**Kick-off: 1U ball bearing rail kit**

Our 1U servers ship without rails, and technicians unload the rack above to reach them. We need a left and right ball bearing rail kit that carries one server in a 19 inch rack, lets one person draw it right out, and holds it there while it is lifted off or on.

Volume is 100,000 kits a year. Aim for a factory cost of about 14 dollars a kit.

**Rack**
- EIA-310 posts: 450 mm opening, 9.5 mm square holes, hole columns 465.1 mm apart, sheet 2 to 3 mm thick.
- Post outer faces are 700 to 800 mm apart. One kit must fit them all, without tools.
- Stay within one unit, 44.45 mm high. A cable trough starts 820 mm behind the front posts' face.

**Server**
- 20 kg, centre of mass 415 mm behind the front posts' face when home. Chassis 427 mm wide; its tail is 750 mm back.
- Each side has four mushroom studs at mid-height, 97, 378, 610 and 735 mm back: shank 4.4 mm, head 7 mm across and 0.7 mm thick.
- Each ear has a spring latch that grips a 4.5 mm wide hook just below mid-height, and an M4 shipping screw 8 mm above mid-height, both in line with the post's holes.

**Use**
- The tail must come clear in front of the posts, so that the server can be lifted off.
- Right out, the server must not run back by itself. Locks and end stops hold a 200 N push or pull on the server.
- One person releases it with one finger on each side. No latch needs more than 30 N.
- 500 pulls over its life, in dry, filtered indoor air at 10 to 35 °C.
- At most 2.5 kg a kit, as it ships in the server's carton.

## Design

**Travel from a short rail**

The tail sits 750 mm back and must come out past the posts, yet nothing may reach beyond 820 mm. A two-member slide filling that whole length would keep only 70 mm of overlap. With its ball groups perhaps 50 mm apart, 125 N a rail would put 125 × 345 / 50 = 860 N on the rear group. So I use three members, with strokes of 300 mm and 476 mm, 776 mm in all. The tail then stops 26 mm in front of the posts.

I rate the pair at 25 kg, above the 20 kg asked, which is about 125 N a rail. Right out, the centre of mass is 361 mm in front of the posts. The outer cage then has its ball groups centred 100 mm and 374 mm back. The moment at the front group is 125 × 0.461 = 58 N·m. The rear group pushes back with 58 / 0.274 = 210 N, so the front one carries 335 N. I give it seven balls in a row, 48 N each, and the rear five. The inner cage has six and four.

Across the rack there are 450 - 427 = 23 mm, or 11.5 mm a side. Bracket and play take 1.35 mm and the slide 8.7 mm, which leaves 1.45 mm to the chassis. Balls of 2.5 mm suit that depth. The middle member's flange is folded back on itself, with a raceway in each layer, so the three members nest. The outer member is 36 mm high.

**Strip, mass and price**

The members are 1.0 mm strip. Their developed widths add up to about 121 mm, so at 700 mm long they weigh 0.66 kg a rail. Strip of 1.5 mm would add 0.66 kg to a kit of about 2.1 kg and break the 2.5 kg limit.

The price aim led me to plain DC01, zinc plated, for the brackets and most other sheet pieces. The members need more: I estimate 200 MPa in the middle one at 25 kg, and DC01 may yield anywhere from 140 to 280 MPa. So I roll them from HC340LA, also zinc plated, which yields at 340 MPa or more, 1.7 times the estimate. It costs more, its tight folds need a trial, and the load must still be tested.

At this volume I roll form the members from punched coil, which asks for one section all along. The upper flanges of the inner and middle members are notched afterwards so that the stud heads can drop in. Those two members are handed; every other piece serves both rails.

**Holding the server**

The studs drop into funnelled slots, 11 mm wide at the mouth. The front slot is 4.8 mm wide and locates the server; the others are 5.4 mm. The rear slot has a foot running 8 mm rearward. The rear studs go in first and are pushed back under it, so the tail can't lift when the server is right out. A spring catch closes round the front stud's head.

**One finger on each side**

Two joints must lock: inner to middle, and middle to outer. Two hand-released locks a side would mean four releases for one person. I let the slide release the second one itself.

A sprung finger on the middle member carries a pin that rides on the outer member. While it rides there, a cam on the inner member pulls the middle member along by the finger's nose. Near 300 mm the pin drops 0.75 mm into a gap in the outer member, which locks the middle member and lets the cam pass. At the end of the inner stroke a lock leaf drops in front of two fins bent up from the middle member. The technician presses only that leaf. On the way home the cam's tongue lifts the pin.

The same fins are the inner member's end stops: a 2.5 mm S355 block on the inner member runs between the front and rear pairs and meets them edge-on.

**Fitting any rack without tools**

A rear bracket bolted through slots would need a spanner. Mine wraps the outer member and slides on it, between stops that set the posts 608 to 900 mm apart. A sprung tongue keeps the setting while the rail is carried. At 800 mm it still overlaps the outer member by 279 mm.

Stepped pegs, 9.2 mm across, enter the square holes. As they go in, the post's edge presses a spring leaf flat; its tip then rises behind the post and stands end-on against it. The leaf is 0.8 mm hard 301 stainless with a free length of 29.6 mm. Its tip reaches 1.8 mm behind the post's edge, and moving it that far takes 3 × 190,000 × 0.41 × 1.8 / 29.6³ = 16 N. At 1.0 mm thick it would take 32 N.

The front bracket's sleeve, nose and flange are one 1.2 mm pressing, which saves the joint that a separate flange would need. Eight flush rivets hold it to the outer member. A small catch plate under the front pegs carries the hook and the M4 nut.

**Making and assembly**

The rear bracket, catch plate, rear stop, cam, block and leaves come from progressive dies. The cages are blanked, folded and pierced from 0.4 mm strip. Pegs, pins and rivets are cold headed. An acetal guide at the middle member's mouth is moulded. I buy the balls, 88 a kit, and the clinch nuts.

1. Rivet the leaves to both brackets, press the nut into the catch plate, and stake the pegs.
2. Rivet the finger with its pin to the middle member, and the cam, block, lock leaf and catch to the inner member.
3. Load the inner cage and balls, slide on the middle member and bend up its fins.
4. Rivet the outer member to the front bracket. Feed in the slide from the rear with the outer cage and balls, and snap in the guide.
5. Rivet on the rear stop, slide on the rear bracket and bend out the outer member's last stop. Oil and cycle.

**Check against the brief**

- One unit high: met, 43.5 mm over the front flange, of 44.45 mm.
- Chassis width: met, 430 mm between the slides. The rear stop's ears narrow this to 421 mm, but only from 767 mm back, behind the tail.
- Posts 700 to 800 mm apart, no tools: met, 608 to 900 mm. The 9.2 mm pegs suit the 9.5 mm holes, and the leaf tip clears 3 mm sheet by 0.6 mm.
- Cable trough at 820 mm: met. The furthest point is 802 mm back, at the 800 mm setting.
- Tail clear of the posts: met, by 26 mm, or 24 mm with the locks' play taken up.
- Studs, ear latch and shipping screw: met by the slots, at least 4.8 mm wide for 4.4 mm shanks, the 4.5 mm hook and the M4 nut 8 mm above mid-height.
- 20 kg right out: to be tested. The estimate scales to 200 × 20 / 25 = 160 MPa. Soft DC01 might yield at 140 and take a set; HC340LA yields at 340 or more, 2.1 times the estimate. The inner member has no estimate yet: its slot at 610 mm cuts through over half the web, and that section must be worked out before release.
- Holding the server while it is lifted off or on: missed. A 250 N side push would bend the front bracket's nose, as set out below.
- 200 N on locks and stops: to be tested. With all of it on one rail, the lock leaf bears on 1.6 mm² of fin edge, 125 MPa. With its tip free it would buckle at π² × 190,000 × 0.43 / (4 × 48.2²) = 87 N; work out whether the mouth guide beneath props it, or give it a firmer prop. The pin meets its gap along a line and may dent it. A pull ends on the 0.4 mm outer cage, which stops the middle member and could buckle. It also loads the front rack leaf end-on, which buckles at π² × 190,000 × 0.41 / (4 × 29.6²) = 219 N, or sooner because it leans, unless friction holds its tip.
- One finger on each side: met by the self-releasing pin.
- 30 N at a latch: to be tested. The lock leaf needs about 13 N and the stud catch about 4 N. The rack leaf needs 16 N at its tip, and more if pulled 7 mm further in. There a reach of 2.4 mm would take about 33 N; the 1.8 mm it has still covers its 0.8 mm thickness and takes 33 × 1.8 / 2.4 = 25 N.
- Mass: met, about 2.1 kg of the 2.5 kg allowed.
- 500 pulls: to be tested. The raceways are neither hardened nor sealed, and run on an oil film.
- Indoor air: met with zinc plate and stainless springs.
- Cost: not costed. Pieces, plating and assembly must be priced against the 14 dollars a kit.

Two more weak spots. The front bracket's nose is weak sideways: I estimate that a 250 N side push on the server right out would bend it for good. The server could then fall, so the nose needs taller side walls; their height must be worked out and the push tested, and the draw gets deeper. And the leaf tip stands 3.6 mm from the flange, so on 2 mm posts the rail can shift 1.6 mm fore and aft.

**Open points**

Not yet in the model that follows:
- Taller nose walls: no release until their height is worked out and they have passed the side push.

In the model, but still to be tested:
- HC340LA members: no release until the inner one's slotted section has been worked out and they have passed the trial of their folds, the load test and 500 pulls.
- Rack leaf: no release either, until it stays under 30 N and holds the 200 N pull. Unless friction proves to hold its tip, the bracket needs a stop that keeps the tip from sliding outward.
- Lock leaf, pin and outer cage: the same goes for their 200 N.

design.py (build123d, millimetres) builds the pieces and their assembly, and ends with product, the parts list, where each made piece names the folder of its shop programs. Its other words: bodies: what moves as one, the first standing still; stands: false if it is held, hung or bolted down; mounted: what a wall, door or bench holds; planet: wheels on a carrier; part_of: the larger machine; yearly: how many are made in a year; tools: tool points with their payload.

FILE: design.py
"""1U ball bearing rail kit: a left and a right three-member slide with tool-less rack brackets."""
from math import copysign, cos, degrees, pi, radians, sin, tan

from build123d import *

# A rail's axes: x across it, y rearward from the front post's face, z from the outer member's back toward the server.
# Outlines and sheet sections are lists of corners (a, b, radius); a section runs along the middle of its sheet.

MEMBER, BRACKET, BLOCK, CAM, LATCH, LEAF, CAGE = 1.0, 1.2, 2.5, 1.0, 0.8, 0.6, 0.4  # sheet thicknesses
BEND, BRACKET_BEND, LEAF_BEND = 0.5, 1.2, 5  # inside radii

# Raceways: round grooves whose flanks lean 30 degrees; each slide gets the ball grade that suits its rolled width
BALL, GROOVE, FLANK = 2.5, 1.28, 30
BALL_Z, OUTER_ROW, INNER_ROW = 5.4, 15.7, 10.9
OUTER_RIB, MIDDLE_RIB, THICK = 2.0, 3.8, 8.7  # z of each member's face toward the server
NOTCH_FLOOR = 6.4  # the upper flanges are milled down to this for the studs' heads

# Lengths and strokes
OUTER_Y, MIDDLE_Y, INNER_Y = (74.5, 788), (71, 764), (69, 758)
MIDDLE_STROKE, INNER_STROKE = 300, 476
POSTS, POSTS_RANGE = 778, (608, 900)  # between the posts' outer faces
RIGHT_POSTS = 794

# EIA-310 posts: square holes of 9.5 whose middles lie 7.55 from the edge of the 450 opening
PLAY = 0.15  # of the rear bracket on the outer member
REAR_Z = -PLAY - BRACKET
PEG_PITCH, PEG_Z = 31.75, REAR_Z - 7.55
PEG_STEP, PEG_STEP_L, PEG_NOSE, PEG_L, PEG_TAIL = 9.2, 3, 6.8, 9, 4

# Rivets: shank, countersink under the head; holes are 0.1 larger
BIG_RIVET, BIG_HEAD, BIG_FLARE = 4, 5.3, 5.7
RIVET, HEAD, ROLL, ROLL_H = 3, 4.3, 5.2, 0.6
SLEEVE_RIVETS = [(x, 93 + 64 * i) for i in range(4) for x in (-11.5, 11.5)]
LEAF_RIVETS, CATCH_RIVETS = (49, 62), (121, 130)
LOCK_RIVETS, CAM_RIVETS, FINGER_RIVETS, STOP_RIVETS = (503, 512), (690, 699), (750, 759), (772.5, 781)


def mirrored(half):
    return [(-a, *rest) for a, *rest in reversed(half)] + half


def oblong(x, y0, y1, width, r=0):
    return [(x - width / 2, y0, r), (x + width / 2, y0, r), (x + width / 2, y1, r), (x - width / 2, y1, r)]


def u_slot(root, tip, width, gap, slit=MEMBER, r=0.4):
    """The cut round a tab that hangs at y = root."""
    end = tip + copysign(gap, tip - root)
    return mirrored([(width / 2, tip, r), (width / 2, root, r), (width / 2 + slit, root, r), (width / 2 + slit, end, r)])


def race(row, side, z, r=BEND):
    """The corner at height z on the flank of a raceway that lies on one side of a ball row."""
    apex = (GROOVE + MEMBER / 2) / cos(radians(FLANK))
    return row + side * (apex - abs(z - BALL_Z) * tan(radians(FLANK))), z, r


def ray(start, length, angle, r=0):
    return start[0] + length * cos(radians(angle)), start[1] + length * sin(radians(angle)), r


# Outer member. Tabs: root, tip, width, gap at the tip, degrees of rise toward the server
OUTER_SECTION = mirrored([(5.2, OUTER_RIB - MEMBER / 2, BEND), (6.6, MEMBER / 2, BEND), race(OUTER_ROW, 1, MEMBER / 2),
                          race(OUTER_ROW, 1, BALL_Z, GROOVE), race(OUTER_ROW, 1, 7.6)])
CAGE_STOP_Y, PIN_Y, PIN = 85, 718, 4.5
REAR_Y, REAR_TAB_Y, TONGUE_Y = 487, 488, 603
OUTER_TABS = [(79, CAGE_STOP_Y, 5.6, 1, 7.5),  # stops the outer cage; it is set through the sleeve's hole
              (311, REAR_TAB_Y + POSTS_RANGE[0] - POSTS + 0.3, 3, 1, -9),  # stops the rear bracket's front tab
              (731, TONGUE_Y + POSTS_RANGE[1] - POSTS - 0.1, 3, 1, -9)]  # bent once the rear bracket is on, it stops its tongue
OUTER_CUTS = [u_slot(*tab[:4]) for tab in OUTER_TABS] + [
    u_slot(404, PIN_Y - MIDDLE_STROKE - PIN / 2 - 0.25, 5.6, PIN + 1.5),  # the lock pin drops into its gap 1.25 before the stroke ends
    mirrored([(x, y, 0.4) for x, y in ((1.4, 387), (1.4, 376), (2.8, 375), (2.8, 369), (3.8, 369), (3.8, 379), (2.6, 380), (2.6, 392))])]

# Stops of the inner member: its block runs between two pairs of fins in the middle member, which take it edge-on
FIN_X, FIN_TOP, FIN_L, FRONT_FINS, BLOCK_L, BLOCK_W = 3.6, 6.3, 7, 89, 18, 10
BLOCK_Y = FRONT_FINS + FIN_L + INNER_STROKE
REAR_FINS = BLOCK_Y + BLOCK_L
BLOCK_RIVETS = BLOCK_Y + 4.5, REAR_FINS - 4.5

# Ball cages: y of the front end when shut, length, places of the balls; the front groups carry more
POCKET, BALL_PITCH, CAGE_TOP, CAGE_LOW = 2.6, 4, 7.2, 6.2
INNER_CAGE_Y = FRONT_FINS + FIN_L + 1 + INNER_STROKE / 2  # at each end of the stroke the fins right a cage that has crept
OUTER_CAGE = (CAGE_STOP_Y + MIDDLE_STROKE / 2, 300, [y + i * BALL_PITCH for y, count in ((3, 7), (281, 5)) for i in range(count)])
INNER_CAGE = (INNER_CAGE_Y, REAR_FINS - 1 - INNER_CAGE_Y, [y + i * BALL_PITCH for y, count in ((3, 6), (168, 4)) for i in range(count)])
OUTER_CAGE_SECTION = mirrored([(5.4, 2.4, 0.4), (6.9, 1.35, 0.4), (14.45, 1.35, 0.4), (OUTER_ROW, 3.55, 0.2), (OUTER_ROW, CAGE_TOP, 0)])
INNER_CAGE_SECTION = mirrored([(6.3, 4.15, 0.4), (7.9, 3.0, 0.4), (INNER_ROW, 3.0, 0.4), (INNER_ROW, CAGE_TOP, 0)])
CAGE_BRIDGE, CAGE_NOTCH_Y, CAGE_LANE, CAGE_EAR = 6, 116, 4.8, 3  # the cam's tongue runs in the notch; the ears at the notch's end meet the rear fins
CAGE_WINDOW = oblong(0, CAGE_BRIDGE, CAGE_NOTCH_Y - CAGE_BRIDGE, 2 * CAGE_LANE, 2)
CAGE_NOTCH = mirrored([(CAGE_LANE, CAGE_NOTCH_Y, 2), (CAGE_LANE, INNER_CAGE[1] - 9, 1), (CAGE_EAR, INNER_CAGE[1] - 5, 1), (CAGE_EAR, INNER_CAGE[1] + 1, 0)])
CAGE_RELIEF = 26, 165  # here the flanges are low, to let the studs by

# Inner member, with drop-in slots for the server's studs; these have a shank of 4.4 and a head of 7 x 0.7
INNER_SECTION = mirrored([race(INNER_ROW, -1, THICK - MEMBER / 2), race(INNER_ROW, -1, BALL_Z, GROOVE), race(INNER_ROW, -1, 3.62)])
STUDS, STUD, FUNNEL = (97, 378, 610, 727), 4.4, 11
SLOTS, FOOT = (4.8, 5.4, 5.4, 5.4), 8  # the front slot locates the server; the rear one's foot holds its tail down when it is right out
BIG_HOLE, BIG_HOLE_Y, TAIL_WINDOW = 5, 237, (747, 754)
INNER_HOLES = [(0, 111, 2.5), (-4.5, 553, 2), (4.5, 553, 2)]

# Middle member: each flange is folded back on itself, with a raceway in either layer
FOLD_TOP = 8.5
MIDDLE_SECTION = mirrored([(6, MIDDLE_RIB - MEMBER / 2, BEND), (7.5, 2.2, BEND), race(INNER_ROW, 1, 2.2), race(INNER_ROW, 1, BALL_Z, GROOVE),
                           race(INNER_ROW, 1, FOLD_TOP - MEMBER / 2), race(OUTER_ROW, -1, FOLD_TOP - MEMBER / 2),
                           race(OUTER_ROW, -1, BALL_Z, GROOVE), race(OUTER_ROW, -1, 3.6)])
NOTCHES, NOTCH = [y - INNER_STROKE for y in STUDS[2:]], 15  # under the two rear slots when right out
BARB_Y = 77
MIDDLE_TABS = [(691, CAGE_STOP_Y + OUTER_CAGE[1] + MIDDLE_STROKE, 5.6, 1, -7.5)]  # meets the outer cage right out
RIB_Z, FIN_ROOT = MIDDLE_RIB - MEMBER / 2, FIN_X + MEMBER / 2 + BEND
FIN = [(FIN_ROOT + 0.2, RIB_Z, 0), (FIN_X, RIB_Z, BEND), (FIN_X, FIN_TOP, 0)]
FIN_TIP = FIN_ROOT - (pi / 2 - 1) * (BEND + MEMBER / 2) - (FIN_TOP - RIB_Z)  # while it lies flat
MIDDLE_CUTS = [u_slot(*MIDDLE_TABS[0][:4]), oblong(0, BARB_Y, BARB_Y + 5, 7, 0.4)] + [
    mirrored([(FIN_ROOT, y - MEMBER, 0.4), (FIN_ROOT, y, 0), (FIN_TIP, y, 0), (FIN_TIP, y + FIN_L, 0), (FIN_ROOT, y + FIN_L, 0), (FIN_ROOT, y + FIN_L + MEMBER, 0.4)])
    for y in (FRONT_FINS, REAR_FINS)]
PIN_HOLE = PIN + 0.3  # its edge backs the pin under load

# Front bracket: y, half width and z of the web's back at each step
STEP_Z = MEMBER - BRACKET
FRONT_STEPS = [(3, 21.75, STEP_Z), (5, 21.75, STEP_Z), (11, 19.4, STEP_Z), (14.5, 19.4, STEP_Z), (16.5, 19.4, -BRACKET), (31, 19.4, -BRACKET),
               (33, 19.4, STEP_Z), (72, 19.4, STEP_Z), (74, 19.4, -BRACKET), (298, 19.4, -BRACKET)]
WALL_TOP = [(0, 3.8), (15, 3.8), (20, 5.2), (300, 5.2)]
SEAT_Y, SEAT_W, SEAT_Z = (35, 69), 10, STEP_Z + MEMBER
FRONT_FLANGE = mirrored([(21.75, 2, 0), (21.75, -15.5, 2.5)])
RELIEFS = [oblong(x, BRACKET_BEND, FRONT_STEPS[0][0], 12, 0.6) for x in (-25, 25)]
LEAF_WINDOW = mirrored([(7.5, 2.5, 0.8), (7.5, 10, 2), (5.5, 14, 2), (5.5, 36, 0.6)])
SLEEVE_HOLES = [(0, 82.5), (0, 289)]
NUT_X, SCREW_HOLE, SLEEVE_HOLE = 8, 4.5, 5

# Catch plate: its hook takes the latch in the server's ear, its nut the shipping screw
PLATE_L, PLATE_W, PLATE_LIP, PLATE_BEND = 43.5, 13, 5.5, 0.6
NUT_HOLE = 5.4  # the catalogue's, for an M4 self-clinching nut
PLATE_SECTION = mirrored([((PLATE_W - BRACKET) / 2, BRACKET / 2, PLATE_BEND), ((PLATE_W - BRACKET) / 2, PLATE_LIP, 0)])
HOOK_W, HOOK_WINDOW = 4.5, (-12.4, -3)
HOOK = [(-1, BRACKET / 2, 0), (HOOK_WINDOW[1] - 1.2, BRACKET / 2, PLATE_BEND), (HOOK_WINDOW[1] - 1.2, 5.5, 1.2), (-0.6, 5.5, 0)]

# Rear bracket: its lips wrap the outer member's flanges
REAR_WALL = OUTER_ROW + GROOVE + MEMBER + 0.25 + BRACKET / 2
REAR_KNEE = (REAR_WALL, BALL_Z + (REAR_WALL - OUTER_ROW) * tan(radians(FLANK / 2)), REAR_WALL - OUTER_ROW - BRACKET / 2)
REAR_SECTION = mirrored([(REAR_WALL, REAR_Z + BRACKET / 2, PLATE_BEND), REAR_KNEE, ray(REAR_KNEE, 2.3, 90 + FLANK)])
REAR_WALL_END = POSTS - 4
REAR_FLANGE = mirrored([(16.4, 2, 0), (16.4, -3, 0.6), (21, -3, 1), (21, -16.5, 1.5)])
FLANGE_WINDOW = mirrored([(7, -14, 1), (7, -5, 3)])
REAR_TABS = [(REAR_TAB_Y + 4, REAR_TAB_Y, 7, 2, 21),  # runs in the outer member's rib
             (TONGUE_Y - 10, TONGUE_Y, 5, 0, 7.5)]  # the tongue's tip is sprung against the rib's floor
REAR_CUTS = [mirrored([(2.5, TONGUE_Y, 0.6), (2.5, TONGUE_Y - 11, 0.6), (6, TONGUE_Y - 12, 0.6), (6, 566, 0.6), (7.5, 566, 0.6), (7.5, TONGUE_Y + 1.5, 1)]),
             u_slot(*REAR_TABS[0][:4], 1.4, 0.6),
             [(x, POSTS - max(y, 3), r) for x, y, r in LEAF_WINDOW]]
REAR_HOLES, REAR_HOLE = [(0, 513), (0, 682)], 4.2
PADS, PAD_L, PAD_W, PAD_H, PAD_R = [(-11, 730), (11, 730)], 38, 4.2, 0.8, 2

# Rack leaves: each tip springs up behind a post of 2 to 3.2 mm, and stands against it end-on
LATCH_Z, LATCH_LIFT = REAR_Z - 1.4, 4.2
FRONT_LATCH, REAR_LATCH = ([(67, -LATCH / 2, 0), (33, -LATCH / 2, LEAF_BEND), (3.4, LATCH_Z - seat, 0)] for seat in (SEAT_Z, REAR_Z))
RACK_LEAF_PLAN = [(4.8, 67, 1), (4.8, 13, 2), (6.5, 10.5, 1), (6.5, 3.6, 0.8)]
RACK_LEAF_SLOT = oblong(0, 13, 18, 2, 0.4)

# Lock leaf: 0.8 before the stroke ends its tip drops in front of the fins, and butts on them until a finger presses it flat
UNDER = THICK - MEMBER  # the inner web's inside
LOCK_TIP, LOCK_LIFT = FRONT_FINS + INNER_STROKE - 0.8, 2.1
LOCK_LEAF = [(498, UNDER - LATCH / 2, 0), (516, UNDER - LATCH / 2, LEAF_BEND), (LOCK_TIP, 5.4, 0)]
LOCK_PLAN = [(5, LOCK_LEAF[0][0], 1.5), (5, LOCK_TIP, 0.5)]

# Stud catch: a stud's head slips under a wing and is caught in the eye; the front end is its finger tab
CATCH = [(135, UNDER - LEAF / 2, 0), (86, UNDER - LEAF / 2, LEAF_BEND), (76, 5.7, 0)]
CATCH_W, CATCH_EYE, WING_L, CATCH_ROOT = 10, 7.8, 8, CATCH_RIVETS[0] - 4
CATCH_PLAN = [(CATCH_W / 2, 135, 1.5), (CATCH_W / 2, 76.1, 2)]
WING_KNEE = (6.2, UNDER - LEAF / 2, 4 * LEAF)
WINGS = mirrored([WING_KNEE, ray(WING_KNEE, 2.3, -35)])

# Synchronising finger and cam. While the pin rides on the outer member, the cam's bar draws the middle member along by
# the finger's nose. At the stroke's end the pin drops into the outer member, which locks the middle one and lets the bar pass.
# On the way home the cam's tongue slides under the nose and lifts the pin out again
LIFT, NOSE_ANGLE, NOSE_L = 2.4, 45, 2.45  # the finger lies on the tongue, LIFT degrees up
FINGER_ROOT = (747, MIDDLE_RIB + LEAF / 2, LEAF_BEND)
FINGER_KNEE = ray(FINGER_ROOT, 34.5, 180 - LIFT, 6 * LEAF)
FINGER = [(763.5, FINGER_ROOT[1], 0), FINGER_ROOT, FINGER_KNEE, ray(FINGER_KNEE, NOSE_L, 180 - LIFT - NOSE_ANGLE)]
FINGER_PLAN = [(4.5, FINGER[0][0], 1), (4.5, 716, 1), (2.5, 714.5, 0.8), (2.5, 707, 0)]
PIN_L, PIN_TAIL = 2.55, 3
PIN_SEAT = Pos(0, FINGER_ROOT[0], FINGER_ROOT[1]) * Rot(-LIFT, 0, 0) * Pos(0, PIN_Y - FINGER_ROOT[0], -LEAF / 2)
CAM_Y, CAM_ROOT, CAM_BAR, CAM_W, TONGUE_W, TONGUE_Z = (685.5, 721), 705, 717, 13, 5, 4.65
CAM_TONGUE = [(CAM_ROOT - 1, UNDER - CAM / 2, 0), (CAM_ROOT + 1, UNDER - CAM / 2, CAM), (CAM_ROOT + 4, TONGUE_Z, CAM), (715, TONGUE_Z, 0)]
LOST_MOTION = 4.5  # of the inner member, until the bar is at the nose

# Rear stop: its leg ends the middle member's way home; its tray has no fastenings for a cable arm
STOP_Y, TRAY_Z, TRAY_END, EAR_TOP = MIDDLE_Y[1] + BRACKET / 2, THICK - BRACKET / 2, OUTER_Y[1] - BRACKET / 2, 13
STOP = [(OUTER_Y[1], OUTER_RIB + BRACKET / 2, 0), (STOP_Y, OUTER_RIB + BRACKET / 2, PLATE_BEND), (STOP_Y, TRAY_Z, PLATE_BEND),
        (TRAY_END, TRAY_Z, PLATE_BEND), (TRAY_END, EAR_TOP - 0.5, 0)]
STOP_W, FOOT_W, TRAY_HOLE = 25, 13, 5
EARS, EAR_Y = mirrored([(14.9, TRAY_Z, PLATE_BEND), (14.9, EAR_TOP, 0)]), (STOP_Y + 3, TRAY_END - 3)

# Mouth guide: its arms lie in the inner raceways, and a barb holds it in the middle member
GUIDE_Y, GUIDE_MOUTH, GUIDE_FLOOR = (68, MIDDLE_Y[0], 95), 10.5, MIDDLE_RIB + 1.05
GUIDE_FACE = mirrored([(5.7, 2.8, 0.5), (7.2, 1.7, 0.5), (15.3, 1.7, 1.5), (15.3, FOLD_TOP, 1), (GUIDE_MOUTH, FOLD_TOP, 0),
                       (GUIDE_MOUTH, 3.15, 0.3), (7.8, 3.15, 0.5), (5.8, GUIDE_FLOOR, 0.5)])

LEFT = Pos(0, 0, EAR_TOP) * Rot(0, 180, 0)
RIGHT = Pos(162.5, -9, 16.5)
RAILS, REARS = (LEFT, RIGHT), (LEFT, RIGHT * Pos(0, RIGHT_POSTS - POSTS, 0))
FRONT_LEAF, REAR_LEAF = Pos(0, 0, SEAT_Z), Pos(0, POSTS, REAR_Z) * Rot(0, 0, 180)


def outline(corners):
    with BuildSketch() as sketch:
        with BuildLine():
            FilletPolyline([c[:2] for c in corners], radius=[c[2] for c in corners], close=True)
        make_face()
    return sketch.sketch


def section(corners, t):
    with BuildSketch() as sketch:
        with BuildLine():
            FilletPolyline([c[:2] for c in corners], radius=[c[2] + t / 2 for c in corners[1:-1]])
        trace(line_width=t)
    return sketch.sketch


def along(sketch, y0, y1):
    """A cross-section (x, z), run along the rail."""
    with BuildPart() as run:
        with BuildSketch(Plane.XZ.offset(-y0)):
            add(sketch)
        extrude(amount=y1 - y0, dir=(0, 1, 0))
    return run.part


def across(sketch, width):
    """A side view (y, z), run across the rail."""
    with BuildPart() as run:
        with BuildSketch(Plane.YZ):
            add(sketch)
        extrude(amount=width / 2, both=True)
    return run.part


def prism(outlines, z0=-20, z1=20):
    with BuildPart() as run:
        with BuildSketch(Plane.XY.offset(z0)):
            add([outline(corners) for corners in outlines])
        extrude(amount=z1 - z0, dir=(0, 0, 1))
    return run.part


def holes(places, d):
    with Locations(*places):
        Cylinder(d / 2, 40, mode=Mode.SUBTRACT)


def countersunk(places, z, shank, head, below=False):
    """Rivet holes, countersunk in the face at z."""
    with Locations(*[Pos(x, y, z) * Rot(180 * below, 0, 0) for x, y in places]):
        CounterSinkHole(shank / 2 + 0.05, head / 2, 2, 90)


def tab_view(root, tip, rise, z, t):
    way = copysign(1, tip - root)
    knee = (root + way * t, z, t / 2)
    return [(root - way * t, z), knee, ray(knee, abs(tip - knee[0]), 90 - way * (90 - rise))]


def bend_tabs(tabs, z, t):
    for root, tip, width, _, rise in tabs:
        add(prism([oblong(0, root, tip, width)], z - t, z + t), mode=Mode.SUBTRACT)
        add(across(section(tab_view(root, tip, rise, z, t), t), width))


def centred(ys):
    return [(0, y) for y in ys]


def make_outer_member(bent=True):
    with BuildPart() as member:
        add(along(section(OUTER_SECTION, MEMBER), *OUTER_Y))
        add(prism(OUTER_CUTS), mode=Mode.SUBTRACT)
        countersunk(SLEEVE_RIVETS, MEMBER, BIG_RIVET, BIG_HEAD)
        countersunk(centred(STOP_RIVETS), OUTER_RIB - MEMBER, BIG_RIVET, BIG_HEAD, below=True)
        if bent:
            bend_tabs(OUTER_TABS, OUTER_RIB - MEMBER / 2, MEMBER)
    return member.part


def make_middle_member(top, bent=True):
    """top: 1 or -1, the side of x that is uppermost in the rack."""
    with BuildPart() as member:
        add(along(section(MIDDLE_SECTION, MEMBER), *MIDDLE_Y))
        add(prism(MIDDLE_CUTS), mode=Mode.SUBTRACT)
        add(prism([oblong(top * OUTER_ROW, y - NOTCH / 2, y + NOTCH / 2, 12) for y in NOTCHES], NOTCH_FLOOR), mode=Mode.SUBTRACT)
        holes([(0, PIN_Y)], PIN_HOLE)
        countersunk(centred(FINGER_RIVETS), MIDDLE_RIB - MEMBER, RIVET, HEAD, below=True)
        if bent:
            bend_tabs(MIDDLE_TABS, RIB_Z, MEMBER)
            for y in FRONT_FINS, REAR_FINS:
                add(prism([oblong(0, y, y + FIN_L, 2 * FIN_ROOT)]), mode=Mode.SUBTRACT)
                fin = along(section(FIN, MEMBER), y, y + FIN_L)
                add([fin, fin.mirror(Plane.YZ)])
    return member.part


def stud_slots(top, end):
    slots, r = [], STUD / 2
    for y, width in zip(STUDS, SLOTS):
        side = [(4.5, width / 2, 2), (7.6, FUNNEL / 2, 1), (end, FUNNEL / 2, 0)]
        seat = [(-r, width / 2, r)] if y < STUDS[-1] else [(-r, FOOT + width / 2, r), (r + 0.2, FOOT + width / 2, r), (r + 0.2, width / 2, 0.5)]
        corners = [(x, -dy, radius) for x, dy, radius in reversed(side)] + [(-r, -width / 2, r)] + seat + side
        slots.append([(top * x, y + dy, radius) for x, dy, radius in corners])
    return slots


def inner_cuts(top):
    return [oblong(0, 86.5, 88.5, 4, 0.8), oblong(-top * 5.2, STUDS[0] - 2.5, STUDS[0] + 2.5, 1.6, 0.6), u_slot(147, 142, 4, 5, 4.5, 1),
            u_slot(590, 600, 6, 1.5), oblong(0, *TAIL_WINDOW, 6, 1)]

def make_inner_member(top):
    with BuildPart() as member:
        add(along(section(INNER_SECTION, MEMBER), *INNER_Y))
        add(prism(inner_cuts(top) + stud_slots(top, INNER_ROW), NOTCH_FLOOR), mode=Mode.SUBTRACT)
        for x, y, d in *INNER_HOLES, (0, BIG_HOLE_Y, BIG_HOLE):
            holes([(x, y)], d)
        countersunk(centred(CATCH_RIVETS + LOCK_RIVETS + CAM_RIVETS), THICK, RIVET, HEAD)
        countersunk(centred(BLOCK_RIVETS), THICK, BIG_RIVET, BIG_HEAD)
    return member.part


def ball_cage(corners, cage):
    with BuildPart() as strip:
        add(along(section(corners, CAGE), 0, cage[1]))
        with Locations(*[(x, y, BALL_Z) for x, _, _ in (corners[0], corners[-1]) for y in cage[2]]):
            Cylinder(POCKET / 2, BALL, rotation=(0, 90, 0), mode=Mode.SUBTRACT)
    return strip.part


def make_outer_cage():
    return ball_cage(OUTER_CAGE_SECTION, OUTER_CAGE)


def make_inner_cage():
    with BuildPart() as cage:
        add(ball_cage(INNER_CAGE_SECTION, INNER_CAGE))
        add(prism([CAGE_WINDOW, CAGE_NOTCH]), mode=Mode.SUBTRACT)
        add(prism([oblong(0, *CAGE_RELIEF, 30)], CAGE_LOW), mode=Mode.SUBTRACT)
    return cage.part

def front_trough(inset):
    """The room above the front bracket's back (inset 0) or above its inside (inset BRACKET)."""
    with BuildPart() as trough:
        for y, half, z in FRONT_STEPS:
            with BuildSketch(Plane.XZ.offset(-y)):
                add(outline(mirrored([(half - inset, z + inset, BRACKET_BEND + BRACKET - inset), (half - inset, 12, 0)])))
        loft(ruled=True)
        with BuildSketch(Plane.XY.offset(SEAT_Z + inset)):  # the leaf's sunk seat
            add(outline(oblong(0, SEAT_Y[0] - inset * 0.4, SEAT_Y[1] + inset * 0.4, SEAT_W + inset * 0.8, 0.6 + inset * 0.4)))
        extrude(amount=1.2, dir=(0, 0, -1), taper=-45, mode=Mode.SUBTRACT)
    return trough.part


def front_bend():
    z = STEP_Z + BRACKET / 2
    return section([(FRONT_STEPS[0][0], z), (-BRACKET / 2, z, BRACKET_BEND), (-BRACKET / 2, -20)], BRACKET)


def make_front_bracket():
    """Sleeve, stepped nose and flange are one pressing."""
    with BuildPart() as bracket:
        add(across(front_bend(), 50))
        add(along(outline(FRONT_FLANGE), -5, 5), mode=Mode.INTERSECT)
        add(front_trough(0))
        add(front_trough(BRACKET), mode=Mode.SUBTRACT)
        add(across(outline([(y, z, 0) for y, z in WALL_TOP + [(300, 20), (0, 20)]]), 50), mode=Mode.SUBTRACT)
        add(prism([LEAF_WINDOW, *RELIEFS]), mode=Mode.SUBTRACT)
        holes(SLEEVE_HOLES, SLEEVE_HOLE)
        countersunk(SLEEVE_RIVETS, -BRACKET, BIG_RIVET, BIG_FLARE, below=True)
        countersunk(centred(LEAF_RIVETS), SEAT_Z + BRACKET, RIVET, HEAD)
        with BuildSketch(Plane.XZ):
            with Locations((0, PEG_Z)):
                with GridLocations(PEG_PITCH, 0, 2, 1):
                    Circle(PEG_TAIL / 2 + 0.05)
                with GridLocations(2 * NUT_X, 0, 2, 1):  # room for the shipping screw's tip
                    Circle(SCREW_HOLE / 2)
        extrude(amount=BRACKET, mode=Mode.SUBTRACT)
    return bracket.part


def make_rear_bracket():
    z = REAR_Z + BRACKET / 2
    with BuildPart() as bracket:
        add(across(section([(REAR_WALL_END, z), (POSTS + BRACKET / 2, z, PLATE_BEND), (POSTS + BRACKET / 2, -20)], BRACKET), 50))
        add(along(outline(REAR_FLANGE) - outline(FLANGE_WINDOW), REAR_WALL_END, POSTS + 5), mode=Mode.INTERSECT)
        with BuildSketch(Plane.XZ.offset(-POSTS)):
            with Locations((0, PEG_Z)), GridLocations(PEG_PITCH, 0, 2, 1):
                Circle(PEG_TAIL / 2 + 0.05)
        extrude(amount=-BRACKET, mode=Mode.SUBTRACT)
        add(along(section(REAR_SECTION, BRACKET), REAR_Y, REAR_WALL_END))
        for level, mode in (REAR_Z, Mode.ADD), (-PLAY, Mode.SUBTRACT):
            with BuildSketch(Plane.XY.offset(level)):
                with Locations(*PADS):
                    RectangleRounded(PAD_W + 2 * PAD_H, PAD_L + 2 * PAD_H, PAD_R + PAD_H)
            extrude(amount=-PAD_H, taper=45, mode=mode)
        add(prism(REAR_CUTS), mode=Mode.SUBTRACT)
        holes(REAR_HOLES, REAR_HOLE)
        countersunk(centred(POSTS - y for y in LEAF_RIVETS), -PLAY, RIVET, HEAD)
        bend_tabs(REAR_TABS, z, BRACKET)
    return bracket.part


def make_catch_plate():
    with BuildPart() as plate:  # it lies on the flange itself, with no gap
        add(along(section(PLATE_SECTION, BRACKET), -PLATE_L / 2, PLATE_L / 2))
        add(across(outline(mirrored([(PLATE_L / 2, -1, 0), (PLATE_L / 2, PLATE_LIP, 2.5)])), 20), mode=Mode.INTERSECT)
        add(prism([oblong(0, *HOOK_WINDOW, HOOK_W + 2 * BRACKET, 0.4)]), mode=Mode.SUBTRACT)
        holes(centred((-PEG_PITCH / 2, PEG_PITCH / 2)), PEG_TAIL + 0.1)
        holes([(0, NUT_X)], NUT_HOLE)
        add(across(section(HOOK, BRACKET), HOOK_W))
    return plate.part


def leaf(side_view, half_plan, rivets, t=LEAF):
    with BuildPart() as strip:
        add(across(section(side_view, t), 20))
        add(prism([mirrored(half_plan)]), mode=Mode.INTERSECT)
        holes(centred(rivets), RIVET + 0.1)
    return strip.part


def make_rack_leaf(side_view):
    with BuildPart() as latch:
        add(leaf(side_view, RACK_LEAF_PLAN, LEAF_RIVETS, LATCH))
        add(prism([RACK_LEAF_SLOT]), mode=Mode.SUBTRACT)
    return latch.part


def make_lock_leaf():
    return leaf(LOCK_LEAF, LOCK_PLAN, LOCK_RIVETS, LATCH)


def make_stud_catch():
    with BuildPart() as catch:
        add(leaf(CATCH, CATCH_PLAN, CATCH_RIVETS))
        add(along(section(WINGS, LEAF), STUDS[0] - WING_L / 2, STUDS[0] + WING_L / 2))
        holes([(0, STUDS[0])], CATCH_EYE)
    return catch.part


def make_sync_finger():
    with BuildPart() as finger:
        add(leaf(FINGER, FINGER_PLAN, FINGER_RIVETS))
        holes([PIN_SEAT], PIN_TAIL + 0.1)
    return finger.part


def make_sync_cam():
    with BuildPart() as cam:
        add(prism([oblong(0, *CAM_Y, CAM_W, 1.5)], UNDER - CAM, UNDER))
        add(prism([oblong(0, CAM_ROOT, CAM_BAR, TONGUE_W + 2 * CAM, 0.3)]), mode=Mode.SUBTRACT)
        add(across(section(CAM_TONGUE, CAM), TONGUE_W))
        holes(centred(CAM_RIVETS), RIVET + 0.1)
    return cam.part


def make_stop_block():
    with BuildPart() as block:
        add(prism([oblong(0, BLOCK_Y, REAR_FINS, BLOCK_W, 0.5)], UNDER - BLOCK, UNDER))
        with Locations(*[Pos(0, y, UNDER - BLOCK) * Rot(180, 0, 0) for y in BLOCK_RIVETS]):
            CounterSinkHole(BIG_RIVET / 2 + 0.05, BIG_FLARE / 2, BLOCK, 90)
    return block.part


def make_rear_stop():
    with BuildPart() as stop:
        add(across(section(STOP, BRACKET), STOP_W))
        add(prism([oblong(side * (FOOT_W + STOP_W) / 2, STOP_Y + 2.5, OUTER_Y[1] + 2, STOP_W, 0.6) for side in (-1, 1)], 0, 5), mode=Mode.SUBTRACT)
        add(along(section(EARS, BRACKET), *EAR_Y))
        countersunk(centred(STOP_RIVETS), OUTER_RIB + BRACKET, BIG_RIVET, BIG_FLARE)
        with Locations(*[(0, y, TRAY_Z) for y in STOP_RIVETS]):  # the riveting punch goes through these
            Cylinder(TRAY_HOLE / 2, BRACKET, mode=Mode.SUBTRACT)
    return stop.part


def make_mouth_guide():
    front, back, end = GUIDE_Y
    with BuildSketch() as arms:
        with Locations((-INNER_ROW, BALL_Z), (INNER_ROW, BALL_Z)):
            Circle(BALL / 2 - 0.1)
        for side in -1, 1:
            add(outline(oblong(side * (GUIDE_MOUTH + 0.5), BALL_Z, FOLD_TOP, 1)))
    under = MIDDLE_RIB + 0.05
    barb = [(back, GUIDE_FLOOR), (back, under), (BARB_Y + 0.1, under), (BARB_Y + 0.1, under - 0.6), (BARB_Y + 1, under - 0.6), (BARB_Y + 3, under), (BARB_Y + 3, GUIDE_FLOOR)]
    with BuildPart() as guide:
        add(along(outline(GUIDE_FACE), front, back))
        add(along(arms.sketch, back, end))
        add(across(outline([(y, z, 0) for y, z in barb]), 6))
    return guide.part


def turned(profile):
    """A profile (radius, z), revolved."""
    with BuildPart() as body:
        with BuildSketch(Plane.XZ):
            Polygon(*profile, align=None)
        revolve(axis=Axis.Z)
    return body.part


def rivet_head(shank, head):
    """A countersunk head, its face on z = 0."""
    return [(0, 0), (head / 2 - 0.05, 0), (shank / 2, (head - shank) / 2 - 0.05)]


def make_flush_rivet(grip):
    flare = [(r, grip - z) for r, z in reversed(rivet_head(BIG_RIVET, BIG_FLARE)[1:])]
    return turned(rivet_head(BIG_RIVET, BIG_HEAD) + flare + [(1.7, grip), (1.2, grip - 0.8), (0, grip - 1)])


def make_rivet(grip):
    """Semi-tubular, its tail rolled over the leaf."""
    return turned(rivet_head(RIVET, HEAD) + [(RIVET / 2, grip), (ROLL / 2, grip), (ROLL / 2, grip + 0.3), (2.2, grip + ROLL_H),
                                             (1.7, grip + ROLL_H), (0.9, grip - 0.3), (0, grip - 0.6)])


def peg_body():
    return [(0, -PEG_L), (PEG_NOSE / 2 - 0.7, -PEG_L), (PEG_NOSE / 2, 0.7 - PEG_L), (PEG_NOSE / 2, -PEG_STEP_L - 0.7),
            (PEG_STEP / 2, -PEG_STEP_L), (PEG_STEP / 2, 0), (PEG_TAIL / 2, 0)]


def pin_body():
    return [(0, -PIN_L), (PIN / 2 - 0.1, -PIN_L), (PIN / 2, 0.1 - PIN_L), (PIN / 2, 0), (PIN_TAIL / 2, 0)]


def staked(body, grip, head, height):
    return turned(body + [(body[-1][0], grip), (head / 2, grip), (head / 2, grip + height / 2), (head / 2 - height, grip + height), (0, grip + height)])


def make_peg(grip):
    return staked(peg_body(), grip, 5.6, 1)


def make_lock_pin():
    return staked(pin_body(), LEAF, 4.2, 0.5)


def make_clinch_nut():
    return turned([(2, -0.9), (NUT_HOLE / 2, -0.9), (NUT_HOLE / 2, 0), (3.95, 0), (3.95, 2), (2, 2)])


if __name__ == "__main__":
    plates = [rail * Pos(0, -BRACKET, PEG_Z) * Rot(90, 0, 0) * Rot(0, 0, -90 * top) for rail, top in zip(RAILS, (-1, 1))]
    over = Rot(180, 0, 0)
    peg_xs = -PEG_PITCH / 2, PEG_PITCH / 2

    def fitted(piece, places=(Pos(),), on=RAILS):
        return [rail * place * piece for rail in on for place in places]

    def balls(cage, row):
        return fitted(Sphere(BALL / 2), [Pos(x, cage[0] + y, BALL_Z) for x in (-row, row) for y in cage[2]])

    flush_rivet, long_rivet, short_rivet = make_flush_rivet(MEMBER + BRACKET), make_rivet(BRACKET + LATCH), make_rivet(MEMBER + LEAF)
    assembly = Compound(children=[
        *fitted(make_front_bracket()),  # Front bracket
        *fitted(make_outer_member()),  # Outer member
        *fitted(make_rear_stop()),  # Rear stop
        *fitted(make_rear_bracket(), on=REARS),  # Rear bracket
        LEFT * make_middle_member(-1),  # Left middle member-1
        RIGHT * make_middle_member(1),  # Right middle member-1
        LEFT * make_inner_member(-1),  # Left inner member-1
        RIGHT * make_inner_member(1),  # Right inner member-1
        *fitted(make_outer_cage(), [Pos(0, OUTER_CAGE[0])]),  # Outer cage
        *fitted(make_inner_cage(), [Pos(0, INNER_CAGE[0])]),  # Inner cage
        *balls(OUTER_CAGE, OUTER_ROW),  # Ball
        *balls(INNER_CAGE, INNER_ROW),  # Ball
        *fitted(make_mouth_guide()),  # Mouth guide
        *fitted(make_catch_plate(), on=plates),  # Catch plate
        *fitted(make_clinch_nut(), [Pos(0, NUT_X, BRACKET)], plates),  # Clinch nut
        *fitted(make_peg(2 * BRACKET), [Pos(x, 0, PEG_Z) * Rot(90, 0, 0) for x in peg_xs]),  # Front peg
        *fitted(make_peg(BRACKET), [Pos(x, POSTS, PEG_Z) * Rot(-90, 0, 0) for x in peg_xs], REARS),  # Rear peg
        *fitted(make_rack_leaf(FRONT_LATCH), [FRONT_LEAF]),  # Rack latch leaf
        *fitted(make_rack_leaf(REAR_LATCH), [REAR_LEAF], REARS),  # Rear latch leaf
        *fitted(make_lock_leaf()),  # Lock leaf
        *fitted(make_stud_catch()),  # Stud catch
        *fitted(make_sync_finger()),  # Sync finger
        *fitted(make_lock_pin(), [PIN_SEAT]),  # Lock pin
        *fitted(make_sync_cam()),  # Sync cam
        *fitted(make_stop_block()),  # Stop block
        *fitted(make_flush_rivet(MEMBER + BLOCK), [Pos(0, y, THICK) * over for y in BLOCK_RIVETS]),  # Block rivet
        *fitted(flush_rivet, [Pos(x, y, MEMBER) * over for x, y in SLEEVE_RIVETS]),  # Flush rivet
        *fitted(flush_rivet, [Pos(0, y, OUTER_RIB - MEMBER) for y in STOP_RIVETS]),  # Flush rivet
        *fitted(long_rivet, [Pos(0, y, SEAT_Z + BRACKET) * over for y in LEAF_RIVETS]),  # Long rivet
        *fitted(long_rivet, [Pos(0, POSTS - y, -PLAY) * over for y in LEAF_RIVETS], REARS),  # Long rivet
        *fitted(long_rivet, [Pos(0, y, THICK) * over for y in CAM_RIVETS]),  # Long rivet
        *fitted(short_rivet, [Pos(0, y, THICK) * over for y in CATCH_RIVETS]),  # Short rivet
        *fitted(make_rivet(MEMBER + LATCH), [Pos(0, y, THICK) * over for y in LOCK_RIVETS]),  # Medium rivet
        *fitted(short_rivet, [Pos(0, y, MIDDLE_RIB - MEMBER) for y in FINGER_RIVETS]),  # Short rivet
    ])


def made(name, material="steel DC01", finish="zinc steel", **words):
    return {name: {"folder": name.lower().replace(" ", "_"), "material": material, "finish": finish, **words}}


pieces = {"Ball": {"bought": f"BALL {BALL}"}, "Clinch nut": {"bought": "CLINCH M4"}, **made("Mouth guide", "acetal (POM)", "#1a2490 plastic"),
          **made("Stop block", "structural steel S355")}
for name in "Front bracket", "Rear bracket", "Catch plate", "Rear stop", "Sync cam", "Outer cage", "Inner cage":
    pieces |= made(name)
for name in "Left inner member", "Right inner member":
    pieces |= made(name, "steel HC340LA")
for name in "Outer member", "Left middle member", "Right middle member":
    pieces |= made(name, "steel HC340LA", set=True)
for name in "Front peg", "Rear peg", "Lock pin", "Flush rivet", "Block rivet", "Long rivet", "Medium rivet", "Short rivet":
    pieces |= made(name, "cold-heading steel C10C", set=True)
for name in "Rack latch leaf", "Rear latch leaf", "Lock leaf", "Stud catch", "Sync finger":
    pieces |= made(name, "stainless spring steel 301", "stainless steel", flexible=True)

product = {"name": "1U ball bearing rail kit", "yearly": 100000, "pieces": pieces, "part_of": "19 inch server rack", "stands": False,
           "bodies": {"frame": []}, **{key: [] for key in ("joins", "joints", "stops", "couples", "limbs", "bends", "order", "carries")},
           "mounted": ["Front bracket-1", "Front bracket-2", "Rear bracket-1", "Rear bracket-2"]}
ALONG, OUT = [0, 1, 0], [0, -1, 0]

for n, (side, rail, up) in enumerate((("Left", LEFT, -1), ("Right", RIGHT, 1))):
    def copies(name, count=1, before=0):
        """This rail's copies of a piece, after so many of the whole kit's."""
        return [f"{name}-{before + n * count + i + 1}" for i in range(count)]

    def spot(x, y, z):
        return list((rail * Pos(x, y, z)).position)

    def put(names, way=None, travel=20):
        return {"put": names, "from": way, "travel": travel} if way else {"put": names}

    def group(name, *steps):
        return {"group": f"{side} {name}", "steps": list(steps)}

    def loaded(cage, rows):
        return [put([cage], rack, 10), put(rows[:len(rows) // 2], [-up, 0, 0], 10), put(rows[len(rows) // 2:], [up, 0, 0], 10)]

    def slide(name, on, stroke, axis=OUT, **words):
        return {"name": f"{side} {name}", "type": "slide", "on": on, "moves": f"{side} {name}", "at": spot(0, MIDDLE_Y[0], BALL_Z), "axis": axis, "range": stroke, **words}

    def limb(name, copy, side_view, angle, place=rail, **words):
        (y, z), tip = side_view[1][:2], side_view[-1][0]
        root = (place * Pos(0, y, z)).x_axis
        return {"name": f"{side} {name}", "of": copy, "box": [[-10, min(y, tip - 1), -10], [10, max(y, tip + 1), 10]],
                "at": list(root.position), "axis": list(root.direction), "range": sorted((0, angle)), **words}

    front, rear, outer, stop, plate, nut, guide, lock, catch, finger, pin, cam, outer_cage, inner_cage, front_leaf, rear_leaf, block = (f"{name}-{n + 1}" for name in (
        "Front bracket", "Rear bracket", "Outer member", "Rear stop", "Catch plate", "Clinch nut", "Mouth guide", "Lock leaf", "Stud catch",
        "Sync finger", "Lock pin", "Sync cam", "Outer cage", "Inner cage", "Rack latch leaf", "Rear latch leaf", "Stop block"))
    middle, inner = f"{side} middle member-1", f"{side} inner member-1"
    outer_balls = copies("Ball", 2 * len(OUTER_CAGE[2]))
    inner_balls = copies("Ball", 2 * len(INNER_CAGE[2]), 2 * len(outer_balls))
    front_pegs, rear_pegs = copies("Front peg", 2), copies("Rear peg", 2)
    sleeve_rivets, stop_rivets = copies("Flush rivet", 8), copies("Flush rivet", 2, 16)
    front_rivets, rear_rivets, cam_rivets = (copies("Long rivet", 2, before) for before in (0, 4, 8))
    catch_rivets, finger_rivets = (copies("Short rivet", 2, before) for before in (0, 4))
    lock_rivets, block_rivets = copies("Medium rivet", 2), copies("Block rivet", 2)
    inner_rivets = cam_rivets + block_rivets + lock_rivets + catch_rivets
    server, rack = [0, 0, up], [0, 0, -up]
    depth = [limit - (POSTS, RIGHT_POSTS)[n] for limit in POSTS_RANGE]

    product["bodies"] |= {f"{side} depth": [rear, rear_leaf, *rear_pegs, *rear_rivets],
                          f"{side} outer cage": [outer_cage, *outer_balls[1:]], f"{side} outer ball": outer_balls[:1],
                          f"{side} middle": [middle, guide, finger, pin, *finger_rivets],
                          f"{side} inner cage": [inner_cage, *inner_balls[1:]], f"{side} inner ball": inner_balls[:1],
                          f"{side} inner": [inner, cam, block, lock, catch, *inner_rivets]}
    for tails, held in ((sleeve_rivets, (front, outer)), (stop_rivets, (stop, outer)), (front_pegs, (plate, front)), (rear_pegs, (rear,)),
                        (front_rivets, (front_leaf, front)), (rear_rivets, (rear_leaf, rear)), (cam_rivets, (cam, inner)), (block_rivets, (block, inner)),
                        (catch_rivets, (catch, inner)), (lock_rivets, (lock, inner)), (finger_rivets, (finger, middle)), ([pin], (finger,))):
        product["joins"] += [[tail, piece, "stake"] for tail in tails for piece in held]
    product["joins"] += [[guide, middle, "snap"], [nut, plate, "press"]]  # the nut is clinched: the sheet flows into its undercut
    product["joints"] += [slide("depth", "frame", depth, ALONG, holds_by=[rear, outer]),
                          slide("middle", "frame", [0, MIDDLE_STROKE]), slide("outer cage", "frame", [0, MIDDLE_STROKE / 2]),
                          slide("inner", f"{side} middle", [0, INNER_STROKE]), slide("inner cage", f"{side} middle", [0, INNER_STROKE / 2])]
    for row, x, cage, ball, fixed, moving, drive in (("outer", OUTER_ROW, OUTER_CAGE, outer_balls[0], outer, middle, "middle"),
                                                     ("inner", INNER_ROW, INNER_CAGE, inner_balls[0], middle, inner, "inner")):
        product["joints"] += [{"name": f"{side} {row} ball", "type": "hinge", "on": f"{side} {row} cage", "moves": f"{side} {row} ball",
                               "at": spot(-x, cage[0] + cage[2][0], BALL_Z), "axis": rack}]
        product["couples"] += [{"follows": f"{side} {row} {follower}", "drive": f"{side} {drive}", "ratio": ratio, "between": [ball, race_of], "friction": True, "planet": True}
                               for follower, ratio, race_of in (("cage", 0.5, fixed), ("ball", degrees(1 / BALL), moving))]
    product["limbs"] += [limb("front latch", front_leaf, FRONT_LATCH, -LATCH_LIFT, rail * FRONT_LEAF), limb("rear latch", rear_leaf, REAR_LATCH, -LATCH_LIFT, REARS[n] * REAR_LEAF),
                         limb("lock", lock, LOCK_LEAF, LOCK_LIFT),
                         limb("stud catch", catch, [None, (CATCH_ROOT, CATCH[0][1]), CATCH[-1]], 4, after={f"{side} inner": INNER_STROKE}),
                         limb("finger", finger, FINGER, LIFT, after={f"{side} middle": MIDDLE_STROKE, f"{side} inner": INNER_STROKE}) | {"with": [pin]}]
    product["stops"] += [{"joint": f"{side} {joint}", "at": at, "between": pair} for joint, at, pair in (
        ("depth", depth[0], [rear, outer]), ("depth", depth[1], [rear, outer]), ("middle", 0, [middle, stop]), ("middle", MIDDLE_STROKE, [middle, outer_cage]),
        ("inner", 0, [block, middle]), ("inner", INNER_STROKE, [block, middle]))]
    product["bends"] += [[lock, middle], [finger, cam]]
    product["carries"] += [{"on": [inner], "newtons": 125, "way": [-1, 0, 0]}]
    product["order"] += [  # rivets stand in the riveter's nest, and the pieces are laid over them
        group("plate", put([plate]), put([nut], OUT)),
        group("front", put(front_rivets), put([front], rack, 30), put([front_leaf], rack), put([f"@{side} plate"], OUT), put(front_pegs, ALONG)),
        group("rear", put(rear_rivets), put([rear], rack, 30), put([rear_leaf], rack), put(rear_pegs, OUT)),
        group("carrier", put(finger_rivets + [pin]), put([middle], server), put([finger], server)),
        group("slide", put(inner_rivets), put([inner], rack), put([cam, block, lock, catch], rack),
              *loaded(inner_cage, inner_balls), put([f"@{side} carrier"], ALONG, 690), *loaded(outer_cage, outer_balls)),
        group("case", put(sleeve_rivets), put([outer], rack), put([f"@{side} front"], rack, 30), put([f"@{side} slide"], ALONG, 722), put([guide], OUT, 40)),
        group("rail", put(stop_rivets), put([f"@{side} case"], server, 30), put([stop], server), put([f"@{side} rear"], ALONG, 303)),
        put([f"@{side} rail"], [0, 0, 1], 30)]


def both(seconds, **moves):
    return {"move": {f"{side} {joint}": to for side in ("Left", "Right") for joint, to in moves.items()}, "seconds": seconds}


product["show"] = [both(0.2, inner=LOST_MOTION), both(1.1, middle=MIDDLE_STROKE), both(0.2, finger=LIFT), both(1.3, inner=INNER_STROKE),
                   both(0.3, lock=LOCK_LIFT), both(1.1, inner=LOST_MOTION), both(0.2, inner=0, finger=0, lock=0), both(0.9, middle=0),
                   both(0.6, depth=-100), both(0.6, depth=0)]
product["spec"] = {"rated_kg": 25, "watts": 0, "mates": [["Front bracket-1", "rack 19 rail"]],
                   "swap": {"pull": OUT, "grip": "Catch plate-2", "release": "Right front latch", "tools": False}}  # forward off its pegs, then inward, and the rear likewise
